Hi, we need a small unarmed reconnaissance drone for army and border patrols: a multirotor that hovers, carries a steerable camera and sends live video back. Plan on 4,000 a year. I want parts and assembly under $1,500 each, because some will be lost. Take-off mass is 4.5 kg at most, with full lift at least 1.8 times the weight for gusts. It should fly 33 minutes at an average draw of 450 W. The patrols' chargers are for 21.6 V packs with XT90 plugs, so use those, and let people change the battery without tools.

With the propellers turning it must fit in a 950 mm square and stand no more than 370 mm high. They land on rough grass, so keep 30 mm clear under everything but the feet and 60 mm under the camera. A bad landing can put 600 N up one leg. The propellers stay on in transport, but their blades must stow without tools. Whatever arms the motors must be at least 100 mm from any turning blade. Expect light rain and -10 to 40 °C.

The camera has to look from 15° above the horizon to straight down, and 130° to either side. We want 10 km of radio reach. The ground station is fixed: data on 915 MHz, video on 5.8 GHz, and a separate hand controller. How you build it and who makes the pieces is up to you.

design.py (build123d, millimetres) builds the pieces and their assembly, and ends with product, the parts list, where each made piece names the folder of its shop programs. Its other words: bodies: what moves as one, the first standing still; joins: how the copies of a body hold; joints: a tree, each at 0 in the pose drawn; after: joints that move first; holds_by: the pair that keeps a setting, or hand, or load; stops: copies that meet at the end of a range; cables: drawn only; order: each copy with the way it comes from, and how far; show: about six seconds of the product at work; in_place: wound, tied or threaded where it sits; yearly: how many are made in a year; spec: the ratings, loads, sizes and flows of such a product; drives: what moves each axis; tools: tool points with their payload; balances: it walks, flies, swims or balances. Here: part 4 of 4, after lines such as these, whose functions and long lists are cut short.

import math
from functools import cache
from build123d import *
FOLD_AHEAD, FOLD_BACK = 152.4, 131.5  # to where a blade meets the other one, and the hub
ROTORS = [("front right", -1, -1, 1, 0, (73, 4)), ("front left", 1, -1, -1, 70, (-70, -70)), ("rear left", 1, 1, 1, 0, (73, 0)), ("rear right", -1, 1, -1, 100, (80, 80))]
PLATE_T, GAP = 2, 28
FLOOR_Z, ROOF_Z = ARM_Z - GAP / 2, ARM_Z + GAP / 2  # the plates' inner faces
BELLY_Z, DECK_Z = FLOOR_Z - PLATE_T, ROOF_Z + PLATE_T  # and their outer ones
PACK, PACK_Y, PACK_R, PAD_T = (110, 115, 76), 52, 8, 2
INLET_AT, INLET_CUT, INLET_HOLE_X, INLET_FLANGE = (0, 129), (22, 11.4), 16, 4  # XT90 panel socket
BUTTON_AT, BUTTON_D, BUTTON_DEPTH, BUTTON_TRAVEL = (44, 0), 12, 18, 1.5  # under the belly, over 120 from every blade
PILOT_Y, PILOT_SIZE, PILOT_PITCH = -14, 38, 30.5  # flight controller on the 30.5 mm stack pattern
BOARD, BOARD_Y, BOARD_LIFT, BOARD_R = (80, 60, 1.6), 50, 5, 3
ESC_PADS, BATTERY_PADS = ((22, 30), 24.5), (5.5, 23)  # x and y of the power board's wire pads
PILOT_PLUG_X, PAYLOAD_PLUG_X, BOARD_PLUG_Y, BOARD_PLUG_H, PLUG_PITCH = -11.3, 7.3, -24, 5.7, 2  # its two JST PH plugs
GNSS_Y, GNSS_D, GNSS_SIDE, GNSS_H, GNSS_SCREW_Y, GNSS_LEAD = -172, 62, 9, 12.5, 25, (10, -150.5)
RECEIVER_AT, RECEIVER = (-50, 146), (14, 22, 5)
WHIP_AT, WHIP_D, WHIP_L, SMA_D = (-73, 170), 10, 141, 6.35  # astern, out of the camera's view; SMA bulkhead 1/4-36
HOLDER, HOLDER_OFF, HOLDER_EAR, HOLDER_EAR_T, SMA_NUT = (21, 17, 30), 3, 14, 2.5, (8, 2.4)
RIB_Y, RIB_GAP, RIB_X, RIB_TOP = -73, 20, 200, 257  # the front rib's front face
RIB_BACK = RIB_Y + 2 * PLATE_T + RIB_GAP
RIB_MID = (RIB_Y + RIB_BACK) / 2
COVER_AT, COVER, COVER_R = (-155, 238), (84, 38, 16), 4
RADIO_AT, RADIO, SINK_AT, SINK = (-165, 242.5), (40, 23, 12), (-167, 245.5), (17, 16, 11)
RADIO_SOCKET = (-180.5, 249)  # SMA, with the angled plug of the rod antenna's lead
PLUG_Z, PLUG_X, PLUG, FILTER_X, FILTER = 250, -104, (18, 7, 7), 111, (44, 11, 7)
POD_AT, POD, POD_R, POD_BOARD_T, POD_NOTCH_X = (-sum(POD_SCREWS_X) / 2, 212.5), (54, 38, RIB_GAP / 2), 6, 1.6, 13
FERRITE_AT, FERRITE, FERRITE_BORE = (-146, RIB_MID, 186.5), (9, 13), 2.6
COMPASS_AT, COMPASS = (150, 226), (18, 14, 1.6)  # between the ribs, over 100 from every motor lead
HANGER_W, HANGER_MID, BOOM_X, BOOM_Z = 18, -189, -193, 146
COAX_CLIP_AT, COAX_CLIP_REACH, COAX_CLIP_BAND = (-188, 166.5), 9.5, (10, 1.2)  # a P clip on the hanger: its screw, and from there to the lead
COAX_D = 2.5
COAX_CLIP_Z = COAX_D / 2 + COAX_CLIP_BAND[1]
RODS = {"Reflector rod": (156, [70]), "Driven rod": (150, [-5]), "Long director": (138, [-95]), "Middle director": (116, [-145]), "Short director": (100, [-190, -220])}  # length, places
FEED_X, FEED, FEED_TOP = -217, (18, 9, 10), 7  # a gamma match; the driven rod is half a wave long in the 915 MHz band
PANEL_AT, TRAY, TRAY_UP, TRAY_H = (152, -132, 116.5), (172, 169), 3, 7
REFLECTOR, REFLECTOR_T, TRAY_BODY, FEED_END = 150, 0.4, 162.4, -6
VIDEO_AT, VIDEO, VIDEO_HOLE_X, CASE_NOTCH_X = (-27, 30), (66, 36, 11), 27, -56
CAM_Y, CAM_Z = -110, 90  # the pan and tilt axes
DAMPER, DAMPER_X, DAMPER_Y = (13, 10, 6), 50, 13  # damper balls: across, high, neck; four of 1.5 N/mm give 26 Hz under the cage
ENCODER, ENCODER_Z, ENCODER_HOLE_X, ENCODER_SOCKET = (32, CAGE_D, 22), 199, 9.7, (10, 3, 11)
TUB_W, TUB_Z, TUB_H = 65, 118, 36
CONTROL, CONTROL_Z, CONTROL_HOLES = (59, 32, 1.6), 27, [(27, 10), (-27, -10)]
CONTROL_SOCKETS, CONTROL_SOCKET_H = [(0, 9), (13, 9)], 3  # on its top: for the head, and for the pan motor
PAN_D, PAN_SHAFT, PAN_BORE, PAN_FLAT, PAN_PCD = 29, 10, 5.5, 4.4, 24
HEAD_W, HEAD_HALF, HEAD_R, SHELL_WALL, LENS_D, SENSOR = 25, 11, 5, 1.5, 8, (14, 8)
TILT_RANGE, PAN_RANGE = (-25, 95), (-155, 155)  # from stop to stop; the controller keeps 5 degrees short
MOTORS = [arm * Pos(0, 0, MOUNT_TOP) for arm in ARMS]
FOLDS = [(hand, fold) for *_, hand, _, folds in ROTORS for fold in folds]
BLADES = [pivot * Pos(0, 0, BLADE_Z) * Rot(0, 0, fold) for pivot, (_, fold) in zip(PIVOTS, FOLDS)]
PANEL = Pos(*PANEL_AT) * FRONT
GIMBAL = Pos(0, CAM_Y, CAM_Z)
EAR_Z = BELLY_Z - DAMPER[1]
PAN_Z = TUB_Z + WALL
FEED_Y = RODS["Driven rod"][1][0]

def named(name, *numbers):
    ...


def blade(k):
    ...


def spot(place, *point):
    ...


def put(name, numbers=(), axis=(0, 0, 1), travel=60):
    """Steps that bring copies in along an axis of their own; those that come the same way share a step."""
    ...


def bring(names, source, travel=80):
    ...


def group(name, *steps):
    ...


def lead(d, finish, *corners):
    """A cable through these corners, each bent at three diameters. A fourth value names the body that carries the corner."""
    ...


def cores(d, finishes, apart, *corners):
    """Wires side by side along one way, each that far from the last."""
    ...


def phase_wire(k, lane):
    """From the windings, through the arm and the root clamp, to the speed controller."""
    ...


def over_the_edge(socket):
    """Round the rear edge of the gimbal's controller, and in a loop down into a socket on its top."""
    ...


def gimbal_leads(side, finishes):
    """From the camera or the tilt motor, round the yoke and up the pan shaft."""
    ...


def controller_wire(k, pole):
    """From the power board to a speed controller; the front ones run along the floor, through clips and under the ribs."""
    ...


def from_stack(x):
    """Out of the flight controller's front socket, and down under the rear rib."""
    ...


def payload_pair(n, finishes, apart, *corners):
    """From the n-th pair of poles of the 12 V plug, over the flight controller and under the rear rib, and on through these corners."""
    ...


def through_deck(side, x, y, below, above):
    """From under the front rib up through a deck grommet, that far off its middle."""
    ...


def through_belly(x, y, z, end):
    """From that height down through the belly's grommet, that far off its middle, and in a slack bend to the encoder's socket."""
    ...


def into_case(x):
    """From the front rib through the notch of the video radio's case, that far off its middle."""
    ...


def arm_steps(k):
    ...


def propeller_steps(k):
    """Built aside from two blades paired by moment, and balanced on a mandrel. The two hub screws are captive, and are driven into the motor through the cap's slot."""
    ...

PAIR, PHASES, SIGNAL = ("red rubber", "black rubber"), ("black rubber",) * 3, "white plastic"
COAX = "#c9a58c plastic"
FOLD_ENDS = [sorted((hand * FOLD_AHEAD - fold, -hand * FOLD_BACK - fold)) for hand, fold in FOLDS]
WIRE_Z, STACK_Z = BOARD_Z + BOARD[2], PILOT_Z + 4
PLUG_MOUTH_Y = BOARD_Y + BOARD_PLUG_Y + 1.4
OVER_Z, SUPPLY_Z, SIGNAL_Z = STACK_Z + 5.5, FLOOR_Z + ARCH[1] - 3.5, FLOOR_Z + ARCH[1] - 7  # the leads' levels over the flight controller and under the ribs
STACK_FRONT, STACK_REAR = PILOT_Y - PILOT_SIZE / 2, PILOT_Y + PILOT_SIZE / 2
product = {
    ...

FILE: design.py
    "joints": [
        *[{"name": f"{name} rotor", "type": "hinge", "on": "frame", "moves": f"{name} hub", "at": spot(motor, 0, 0, 9), "axis": [0, 0, hand]} for (name, _, _, hand, *_), motor in zip(ROTORS, MOTORS)],
        *[{"name": f"fold {k + 1}", "type": "hinge", "on": f"{ROTORS[k // 2][0]} hub", "moves": f"blade {k + 1}", "at": spot(BLADES[k]), "axis": [0, 0, 1], "range": FOLD_ENDS[k],
           "after": {f"fold {(k ^ 1) + 1}": -FOLDS[k ^ 1][1]}, "holds_by": [f"Blade washer-{2 * k + 2}", blade(k)]} for k in range(8)],  # pressed together by the wave washers
        {"name": "pan", "type": "hinge", "on": "frame", "moves": "yoke", "at": [0, CAM_Y, PAN_Z + 6], "axis": [0, 0, 1], "range": list(PAN_RANGE)},
        {"name": "tilt", "type": "hinge", "on": "yoke", "moves": "camera", "at": spot(GIMBAL), "axis": [1, 0, 0], "range": list(TILT_RANGE)},
        {"name": "enable", "type": "slide", "on": "frame", "moves": "button", "at": [*BUTTON_AT, BELLY_Z - 1.5], "axis": [0, 0, 1], "range": [0, BUTTON_TRAVEL]},
    ],
    "stops": [
        *[{"joint": f"fold {k + 1}", "at": angle - fold, "between": [blade(k), other]} for k, (hand, fold) in enumerate(FOLDS)
          for angle, other in ((hand * FOLD_AHEAD, blade(k ^ 1)), (-hand * FOLD_BACK, f"Hub plate-{k // 2 + 1}"))],
        *[{"joint": "pan", "at": end, "between": ["Yoke-1", "Gimbal housing-1"]} for end in PAN_RANGE],
        *[{"joint": "tilt", "at": end, "between": ["Camera back-1", "Yoke-1"]} for end in TILT_RANGE],
    ],
    "drives": [
        *[{"joint": f"{rotor[0]} rotor", "by": [f"Motor stator-{k + 1}", f"Motor bell-{k + 1}"], "rated": 0.3, "peak": 0.5, "speed": 36000} for k, rotor in enumerate(ROTORS)],
        {"joint": "pan", "by": ["Pan stator-1", "Pan rotor-1"], "rated": 0.03, "peak": 0.05, "speed": 120},
        {"joint": "tilt", "by": ["Tilt stator-1", "Tilt rotor-1"], "rated": 0.005, "peak": 0.01, "speed": 120},  # what a motor in the 18.5 mm housing gives; the camera asks 0.001
    ],
    "tools": [{"on": "Camera module-1", "at": spot(GIMBAL, 0, -HEAD_HALF - 2, 0), "payload_kg": 0}],  # the camera is the payload
    "balances": True,
    # Rails, from the battery (21.6 V, 25.2 V full) through the XT90 plug and two 10 AWG leads to the power board:
    #   battery rail, 21 A in hover at 3.5 kg and about 25 A at 4.0 kg, 88 A peak, guarded by the pack's protection board: a 14 AWG pair to each 40 A speed controller, three 18 AWG phases
    #     through the arm to its motor (22 A peak)
    #   5 V 2 A, 0.6 A drawn: a step-down with a 2 A fuse and a four-pole plug of its own. Flight controller, and from its sockets the satellite receiver,
    #     compass, control receiver and enable button
    #   12 V 3 A, 2.6 A at the most: a step-down with a 4 A fuse and an eight-pole plug of its own, 2 A a contact. One pair to the data radio and its modem
    #     (0.33 A), one to the video radio (0.5 A), and two to the video encoder and the gimbal controller (1.75 A)
    #   5 V 0.2 A twice, stepped down from that rail: in the data radio for its modem, and on the gimbal controller for the camera
    # Signals: the flight controller has a lead to each speed controller, to both receivers, the compass and the data radio, and by way of the encoder to the
    # gimbal controller. That drives and reads the pan motor by a short lead, and the tilt motor, the camera and its inertial sensor by leads through the pan shaft.
    # The enable button works the flight controller's output stage, which cuts the four motors' signals without the main processor; the plug isolates everything.
    # The camera's leads pass trunnion and pan shaft with their crimped contacts bare, and are then clicked into their plug.
    "cables": [
        *[phase_wire(k, lane) for k in range(4) for lane in (-1, 0, 1)],
        *[controller_wire(k, pole) for k in range(4) for pole in (0, 1)],
        *[lead(1.2, SIGNAL, *from_stack(sx * 11), (sx * 11, RIB_BACK - 6, FLOOR_Z + 6), (sx * 17, -82, FLOOR_Z + 6), (sx * 17, -88, FLOOR_Z + 6)) for sx in (-1, 1)],
        *[lead(1.2, SIGNAL, (sx * 10, STACK_REAR, STACK_Z), (sx * 10, 8, STACK_Z), (sx * 17, 17, ROOF_Z - 5), (sx * 17, 81, ROOF_Z - 5), (sx * 17, 83, FLOOR_Z + 6), (sx * 17, 88, FLOOR_Z + 6)) for sx in (-1, 1)],
        *[lead(4.6, colour, (side * BATTERY_PADS[0], INLET_AT[1], ROOF_Z - INLET_FLANGE), (side * BATTERY_PADS[0], INLET_AT[1], WIRE_Z + 2.3), (side * BATTERY_PADS[0], BOARD_Y + BATTERY_PADS[1], WIRE_Z + 2.3))
          for side, colour in zip((1, -1), PAIR)],
        *[lead(4.6, colour, (side * BATTERY_PADS[0], PACK_Y + PACK[1] / 2, 305), (side * BATTERY_PADS[0], INLET_AT[1], 305), (side * BATTERY_PADS[0], INLET_AT[1], ROOF_Z + 26))
          for side, colour in zip((1, -1), PAIR)],
        # 5 V, and what hangs on the flight controller
        *cores(1.2, (*PAIR, SIGNAL, PAIR[1]), (PLUG_PITCH, 0, 0), *[(PILOT_PLUG_X, PLUG_MOUTH_Y, z) for z in (WIRE_Z + BOARD_PLUG_H, OVER_Z - 2)], (PILOT_PLUG_X, 20, OVER_Z - 2), (-4, 10, STACK_Z), (-4, STACK_REAR, STACK_Z)),
        *[lead(1, colour, (BUTTON_AT[0] + off, BUTTON_AT[1] - 1.1, BELLY_Z + BUTTON_DEPTH + 3), (BUTTON_AT[0] + off, PILOT_Y - off, STACK_Z), (PILOT_SIZE / 2, PILOT_Y - off, STACK_Z)) for off, colour in zip((-2.5, 2.5), PAIR)],
        *cores(1, (*PAIR, SIGNAL), (1.1, 0, 0), *from_stack(5.6), (5.6, -76, SIGNAL_Z), (GNSS_LEAD[0], -100, ROOF_Z - 4.5), (*GNSS_LEAD, ROOF_Z - 4.5), (*GNSS_LEAD, DECK_Z + 4.5), (GNSS_LEAD[0], GNSS_Y + 16, DECK_Z + 4.5)),
        *cores(1, (*PAIR, SIGNAL), (0.8, 0, 1), (4.5, STACK_REAR, STACK_Z), (4.5, 9, STACK_Z), (4.5, 14, FLOOR_Z + 13), (-46, 14, FLOOR_Z + 13), (-46, 28, FLOOR_Z + 3.5),
               (-46, RECEIVER_AT[1] - RECEIVER[1] / 2, FLOOR_Z + 3.5)),
        lead(1.4, COAX, (RECEIVER_AT[0], RECEIVER_AT[1] + RECEIVER[1] / 2, FLOOR_Z + 3), (RECEIVER_AT[0], WHIP_AT[1], FLOOR_Z + 3), (*WHIP_AT, FLOOR_Z + 3), (*WHIP_AT, BELLY_Z - HOLDER[2] + 9)),
        lead(1.2, "black rubber", *from_stack(8.6), *through_deck(1, 2, 1.4, 3.5, 7), (69, RIB_MID, DECK_Z + 7), (73, RIB_MID + 4, 238), (100, RIB_BACK - PLATE_T - 3, COMPASS_AT[1] + 3.5),
             (COMPASS_AT[0] - COMPASS[0] / 2, RIB_BACK - PLATE_T - 3, COMPASS_AT[1] + 3.5)),
        # Encoder and gimbal
        *payload_pair(1, PAIR, (1.3, 0, 0), *through_belly(0, 1.5, SUPPLY_Z - 1.5, -3.5)), *payload_pair(2, PAIR, (1.3, 0, 0), *through_belly(0, -1.5, SUPPLY_Z + 1.5, 0)),
        lead(1.2, SIGNAL, *from_stack(-2.6), *through_belly(-2.6, 0, SIGNAL_Z, 3.5)),
        *[lead(2, "black rubber", (side * ENCODER[0] / 2, CAM_Y, ENCODER_Z + 4), (side * 26.5, CAM_Y, ENCODER_Z + 4), (side * 26.5, CAM_Y, TUB_Z + CONTROL_Z + CONTROL[2] + CONTROL_SOCKET_H)) for side in (-1, 1)],
        *cores(0.8, (*PHASES, SIGNAL), (0.6, 0.6, 0.6), (PAN_D / 2 - 0.5, CAM_Y, PAN_Z + 2), (20, CAM_Y, PAN_Z + 2), (20, CAM_Y, TUB_Z + CONTROL_Z - 8), *over_the_edge(CONTROL_SOCKETS[1])),
        *gimbal_leads(-1, (*PAIR, SIGNAL, SIGNAL)), *gimbal_leads(1, (*PHASES, SIGNAL)),
        # A slack safety cord through each pair of damper balls holds the cage if they pull out
        *[lead(1, "black fabric", *[(x, CAM_Y + side * DAMPER_Y, z) for side, z in ((0, EAR_Z - 5), (-1, EAR_Z - 5), (-1, FLOOR_Z + 3.5), (1, FLOOR_Z + 3.5), (1, EAR_Z - 5), (0, EAR_Z - 5))]) for x in (-DAMPER_X, DAMPER_X)],
        # Data radio, modem and rod antenna
        *payload_pair(0, ("#6b2a22 plastic", "#8a8f98 plastic"), (0.5, -1.1, -0.5), *through_deck(-1, 0, -1, 0, 10), (-62, -86, DECK_Z + 10), (-76, RIB_Y - 4.2, PLUG_Z + 2), (PLUG_X + PLUG[0] / 2, RIB_Y - 4.2, PLUG_Z)),
        lead(1.2, SIGNAL, *from_stack(-8.6), *through_deck(-1, -1, 2, 3.5, 7), (-62, -83, DECK_Z + 7), (-76, RIB_Y - 2, PLUG_Z), (PLUG_X + PLUG[0] / 2, RIB_Y - 2, PLUG_Z)),
        *cores(1.2, (*PAIR, SIGNAL), (0, 1.25, 0), (PLUG_X - PLUG[0] / 2, RIB_Y - 3, PLUG_Z), (-120, RIB_Y - 3, PLUG_Z), (-130, RIB_Y - 3, 240), (RADIO_AT[0] + RADIO[0] / 2, RIB_Y - 3, 240)),
        *cores(0.75, PHASES, (0, 0.78, 0), (POD_AT[0] + POD_NOTCH_X, RIB_MID, POD_AT[1] - POD[1] / 2 + 2.5), (POD_AT[0] + POD_NOTCH_X, RIB_MID, 190.5), (FERRITE_AT[0] + 10, *FERRITE_AT[1:]), (FERRITE_AT[0] - 10, *FERRITE_AT[1:]),
               (-170, -68, 197), (COVER_AT[0] - 28, RIB_Y - 3, 214), (COVER_AT[0] - 28, RIB_Y - 3, RADIO_AT[1] - RADIO[1] / 2)),
        lead(COAX_D, "#d9b9a3 plastic", (RADIO_SOCKET[0] - SMA_D / 2, -93, RADIO_SOCKET[1]), (-195, -93, RADIO_SOCKET[1]), (-196, -93, 216), *[(COAX_CLIP_AT[0] - COAX_CLIP_REACH, RIB_Y + PLATE_T - COAX_CLIP_Z, z) for z in (182, 157)],
             (-208, -75, BOOM_Z + 3), (-208, -30, BOOM_Z + 4), (FEED_X + 4, -18, BOOM_Z + 4), (FEED_X + 4, FEED_Y - FEED[1] / 2, BOOM_Z + 4)),
        # Video radio and panel antenna
        *payload_pair(3, ("#6b2a22 plastic", "black rubber"), (0.5, 1, 0.8), *through_deck(1, -1.2, 0.3, 0, 10), (62, -86, DECK_Z + 10), (76, RIB_Y - 3.5, PLUG_Z + 2), (FILTER_X - FILTER[0] / 2, RIB_Y - 3.5, PLUG_Z)),
        *cores(1.2, PAIR, (1.3, 0, 0), (PANEL_AT[0] + CASE_NOTCH_X + 0.9, RIB_Y - 3.5, PLUG_Z - FILTER[1] / 2), *into_case(0.9)),
        lead(1.4, "black rubber", *through_belly(2.6, 0, SIGNAL_Z - 3, 3.5)[::-1], *through_deck(1, 0, -2.3, 4, 7), (67, -90, DECK_Z + 7), (84, RIB_Y - 7, 243), *into_case(-1.5)),
        # The antenna's lead lies in a slack loop under the radio, so that its plug reaches out through the tray
        lead(2, COAX, *[spot(PANEL, x, y, -15) for x, y in ((VIDEO_AT[0], VIDEO_AT[1] - VIDEO[1] / 2), (VIDEO_AT[0], 4.5), (-54, 4.5), (-54, -9), (-24, -9), (-14, 0), (0, 0))], spot(PANEL, 0, 0, FEED_END)),
    ],
    "order": [
        *[step for k in range(4) for step in arm_steps(k)],
        *group("whip", put("Whip holder"), put("Whip nut"), put("Whip", axis=(0, 0, -1))),
        *group("modem", put("Modem shell", [2]), put("Modem"), put("Modem shell", [1])),
        *group("rear rib", put("Cross rib", [2]), put("Compass"), put("Rib spacer"), put("Rib screw", range(4, 13))),
        *group("cross member", put("Cross rib", [1]), bring(["Data radio-1", "Radio sink-1", "Radio socket-1"], (0, -1, 0)), put("Radio screw"), put("Radio plug"), put("Supply filter"),
               put("Rib block", axis=(0, 1, 0)), bring(["@modem"], (0, 1, 0)), put("Boom hanger", axis=(0, 0, -1)), bring(["@rear rib"], (0, 1, 0)), put("Rib screw", [1, 2, 3]),
               put("Cross bolt"), put("Cross nut"), put("Radio cover"), put("Cover screw"), put("Coax clip"), put("Clip screw"), put("Boom", travel=340), *[put(name, travel=170) for name in RODS],
               put("Feed block", axis=(-1, 0, 0), travel=80), put("Feed screw"), put("Boom bumper")),
        *group("roof", put("Top plate"), put("Small grommet", [2]), put("Satellite receiver"), put("Receiver cover"), put("Receiver screw"), put("Grommet", [2, 3]), put("Battery pad"),
               [{"put": named("Strap"), "in_place": "threaded"}]),
        *group("stack", put("Controller tray"), put("Controller mount", axis=(0, 0, -1)), put("Stack spacer"), put("Flight controller"), put("Stack screw"), put("Stack nut")),
        *group("head", put("Camera front"), put("Camera module", axis=(0, 0, -1)), put("Sensor pad", axis=(0, 0, -1)), put("Camera back", axis=(0, 0, -1)), put("Camera screw")),
        *group("yoke", put("Yoke"), bring(["Tilt bearing outer-1", "Tilt bearing inner-1"], (-1, 0, 0)), bring(["@head"], (0, -1, 0)), put("Trunnion"), bring(["Tilt stator-1", "Tilt rotor-1"], (1, 0, 0)),
               put("Yoke cover"), put("Tilt screw"), put("Yoke screw")),
        *group("gimbal", put("Gimbal housing"), bring(["Pan stator-1", "Pan rotor-1"], (0, 0, 1)), put("Pan screw"), bring(["@yoke"], (0, 0, -1)), put("Set screw"), put("Gimbal controller"), put("Gimbal board screw"),
               put("Cage face", [2], (0, 0, -1)), put("Housing screw", [4, 5, 6]), bring(named("Cage side"), (0, -1, 0)), bring(["Video encoder-1", *named("Encoder lamp")], (0, -1, 0)), put("Cage face", [1]),
               put("Housing screw", [1, 2, 3]), put("Cage spine"), put("Spine screw"), put("Encoder screw"), bring(named("Cage spacer", 1, 2), (0, 0, -1)), bring(named("Cage spacer", 3, 4), (0, 0, 1)), put("Cage screw")),
        *group("video radio", put("Heat sink"), put("Video radio"), put("Video screw")),
        *group("carrier", put("Panel carrier"), bring(["@video radio"], (0, 1, 0)), put("Sink screw")),
        {"put": ["Bottom plate-1"]}, *put("Grommet", [1]), *put("Small grommet", [1]), *bring(["Enable switch-1", "Enable button-1"], (0, 0, -1)), *put("Switch nut", axis=(0, 0, -1)), *put("Cable clip"), *put("Board spacer"),
        # The speed controllers and the battery's socket are soldered to the power board on the bench, and the harness is laid in as one
        *bring([*named("Speed controller"), "Power board-1", "Battery socket-1"], (0, 0, 1)), *put("Controller screw"), *put("Board bolt"), *put("Board nut"),
        *bring(["@stack"], (0, 0, 1)), *put("Control receiver"), *put("Camera damper", axis=(0, 0, -1)),
        *put("Frame post"), *put("Post screw", range(1, 5)), *bring(["@whip"], (0, 0, -1)), *put("Holder bolt"), *put("Holder nut"),
        *bring(["@cross member"], (0, 0, 1), 150), *put("Post screw", [5, 6]),
        *bring(["@carrier"], (0, -1, 0), 160), *put("Carrier washer", travel=80), *put("Carrier bolt", travel=80), *put("Carrier lid"), *put("Lid screw"), *put("Panel tray"), *put("Tray screw"),
        # The lead's plug is drawn out through the tray and tightened on the antenna before that is laid in
        *bring(["Reflector-1", "Antenna feed-1", "Panel face-1", "Radiator-1"], (0, -1, 0)), *put("Face screw"), *bring(["@gimbal"], (0, 0, -1)),
        *bring(named("Front wall") + named("Rear wall"), (0, 0, 1)), *bring(named("Root clamp", 1, 2), (0, 0, 1)), *[step for k in range(4) for step in bring([f"@arm {k + 1}"], (0, 0, 1), 280)], *put("Stay screw", range(1, 5)),
        *put("Root clamp", [3, 4]), *bring(["@roof"], (0, 0, 1)), *put("Socket bolt"), *put("Root washer"), *put("Root bolt"), *put("Root nut"), *put("Stay screw", range(5, 9)), *put("Post screw", range(7, 13)),
        *bring(["Ferrite-1"], (0, 0, -1), 20),
        *[step for k in range(4) for step in propeller_steps(k)],
        {"put": ["Battery-1"], "path": [[0, -104, 0], [0, 0, 100]]}, *put("Battery plug"),
    ],
    "show": [
        {"move": {f"fold {k + 1}": -fold for k, (_, fold) in enumerate(FOLDS)}, "seconds": 1},
        {"move": {**{f"{rotor[0]} rotor": 720 for rotor in ROTORS}, "tilt": 45, "pan": -60}, "seconds": 1.5, "steady": True},
        {"move": {**{f"{rotor[0]} rotor": 2160 for rotor in ROTORS}, "tilt": 90, "pan": 100}, "seconds": 2, "steady": True},
        {"move": {**{f"{rotor[0]} rotor": 3240 for rotor in ROTORS}, "tilt": 0, "pan": 0}, "seconds": 1.5, "steady": True},
    ],
    "spec": {
        "size": [None, None, 329], "grams": 4000,
        "volts": 21.6, "watts": 450, "run_hours": 0.55,
        "loads": [{"on": f"Motor mount-{k + 1}", "newtons": 22, "way": [0, 0, 1], "at": spot(motor)} for k, motor in enumerate(MOTORS)],  # full thrust
    },
}
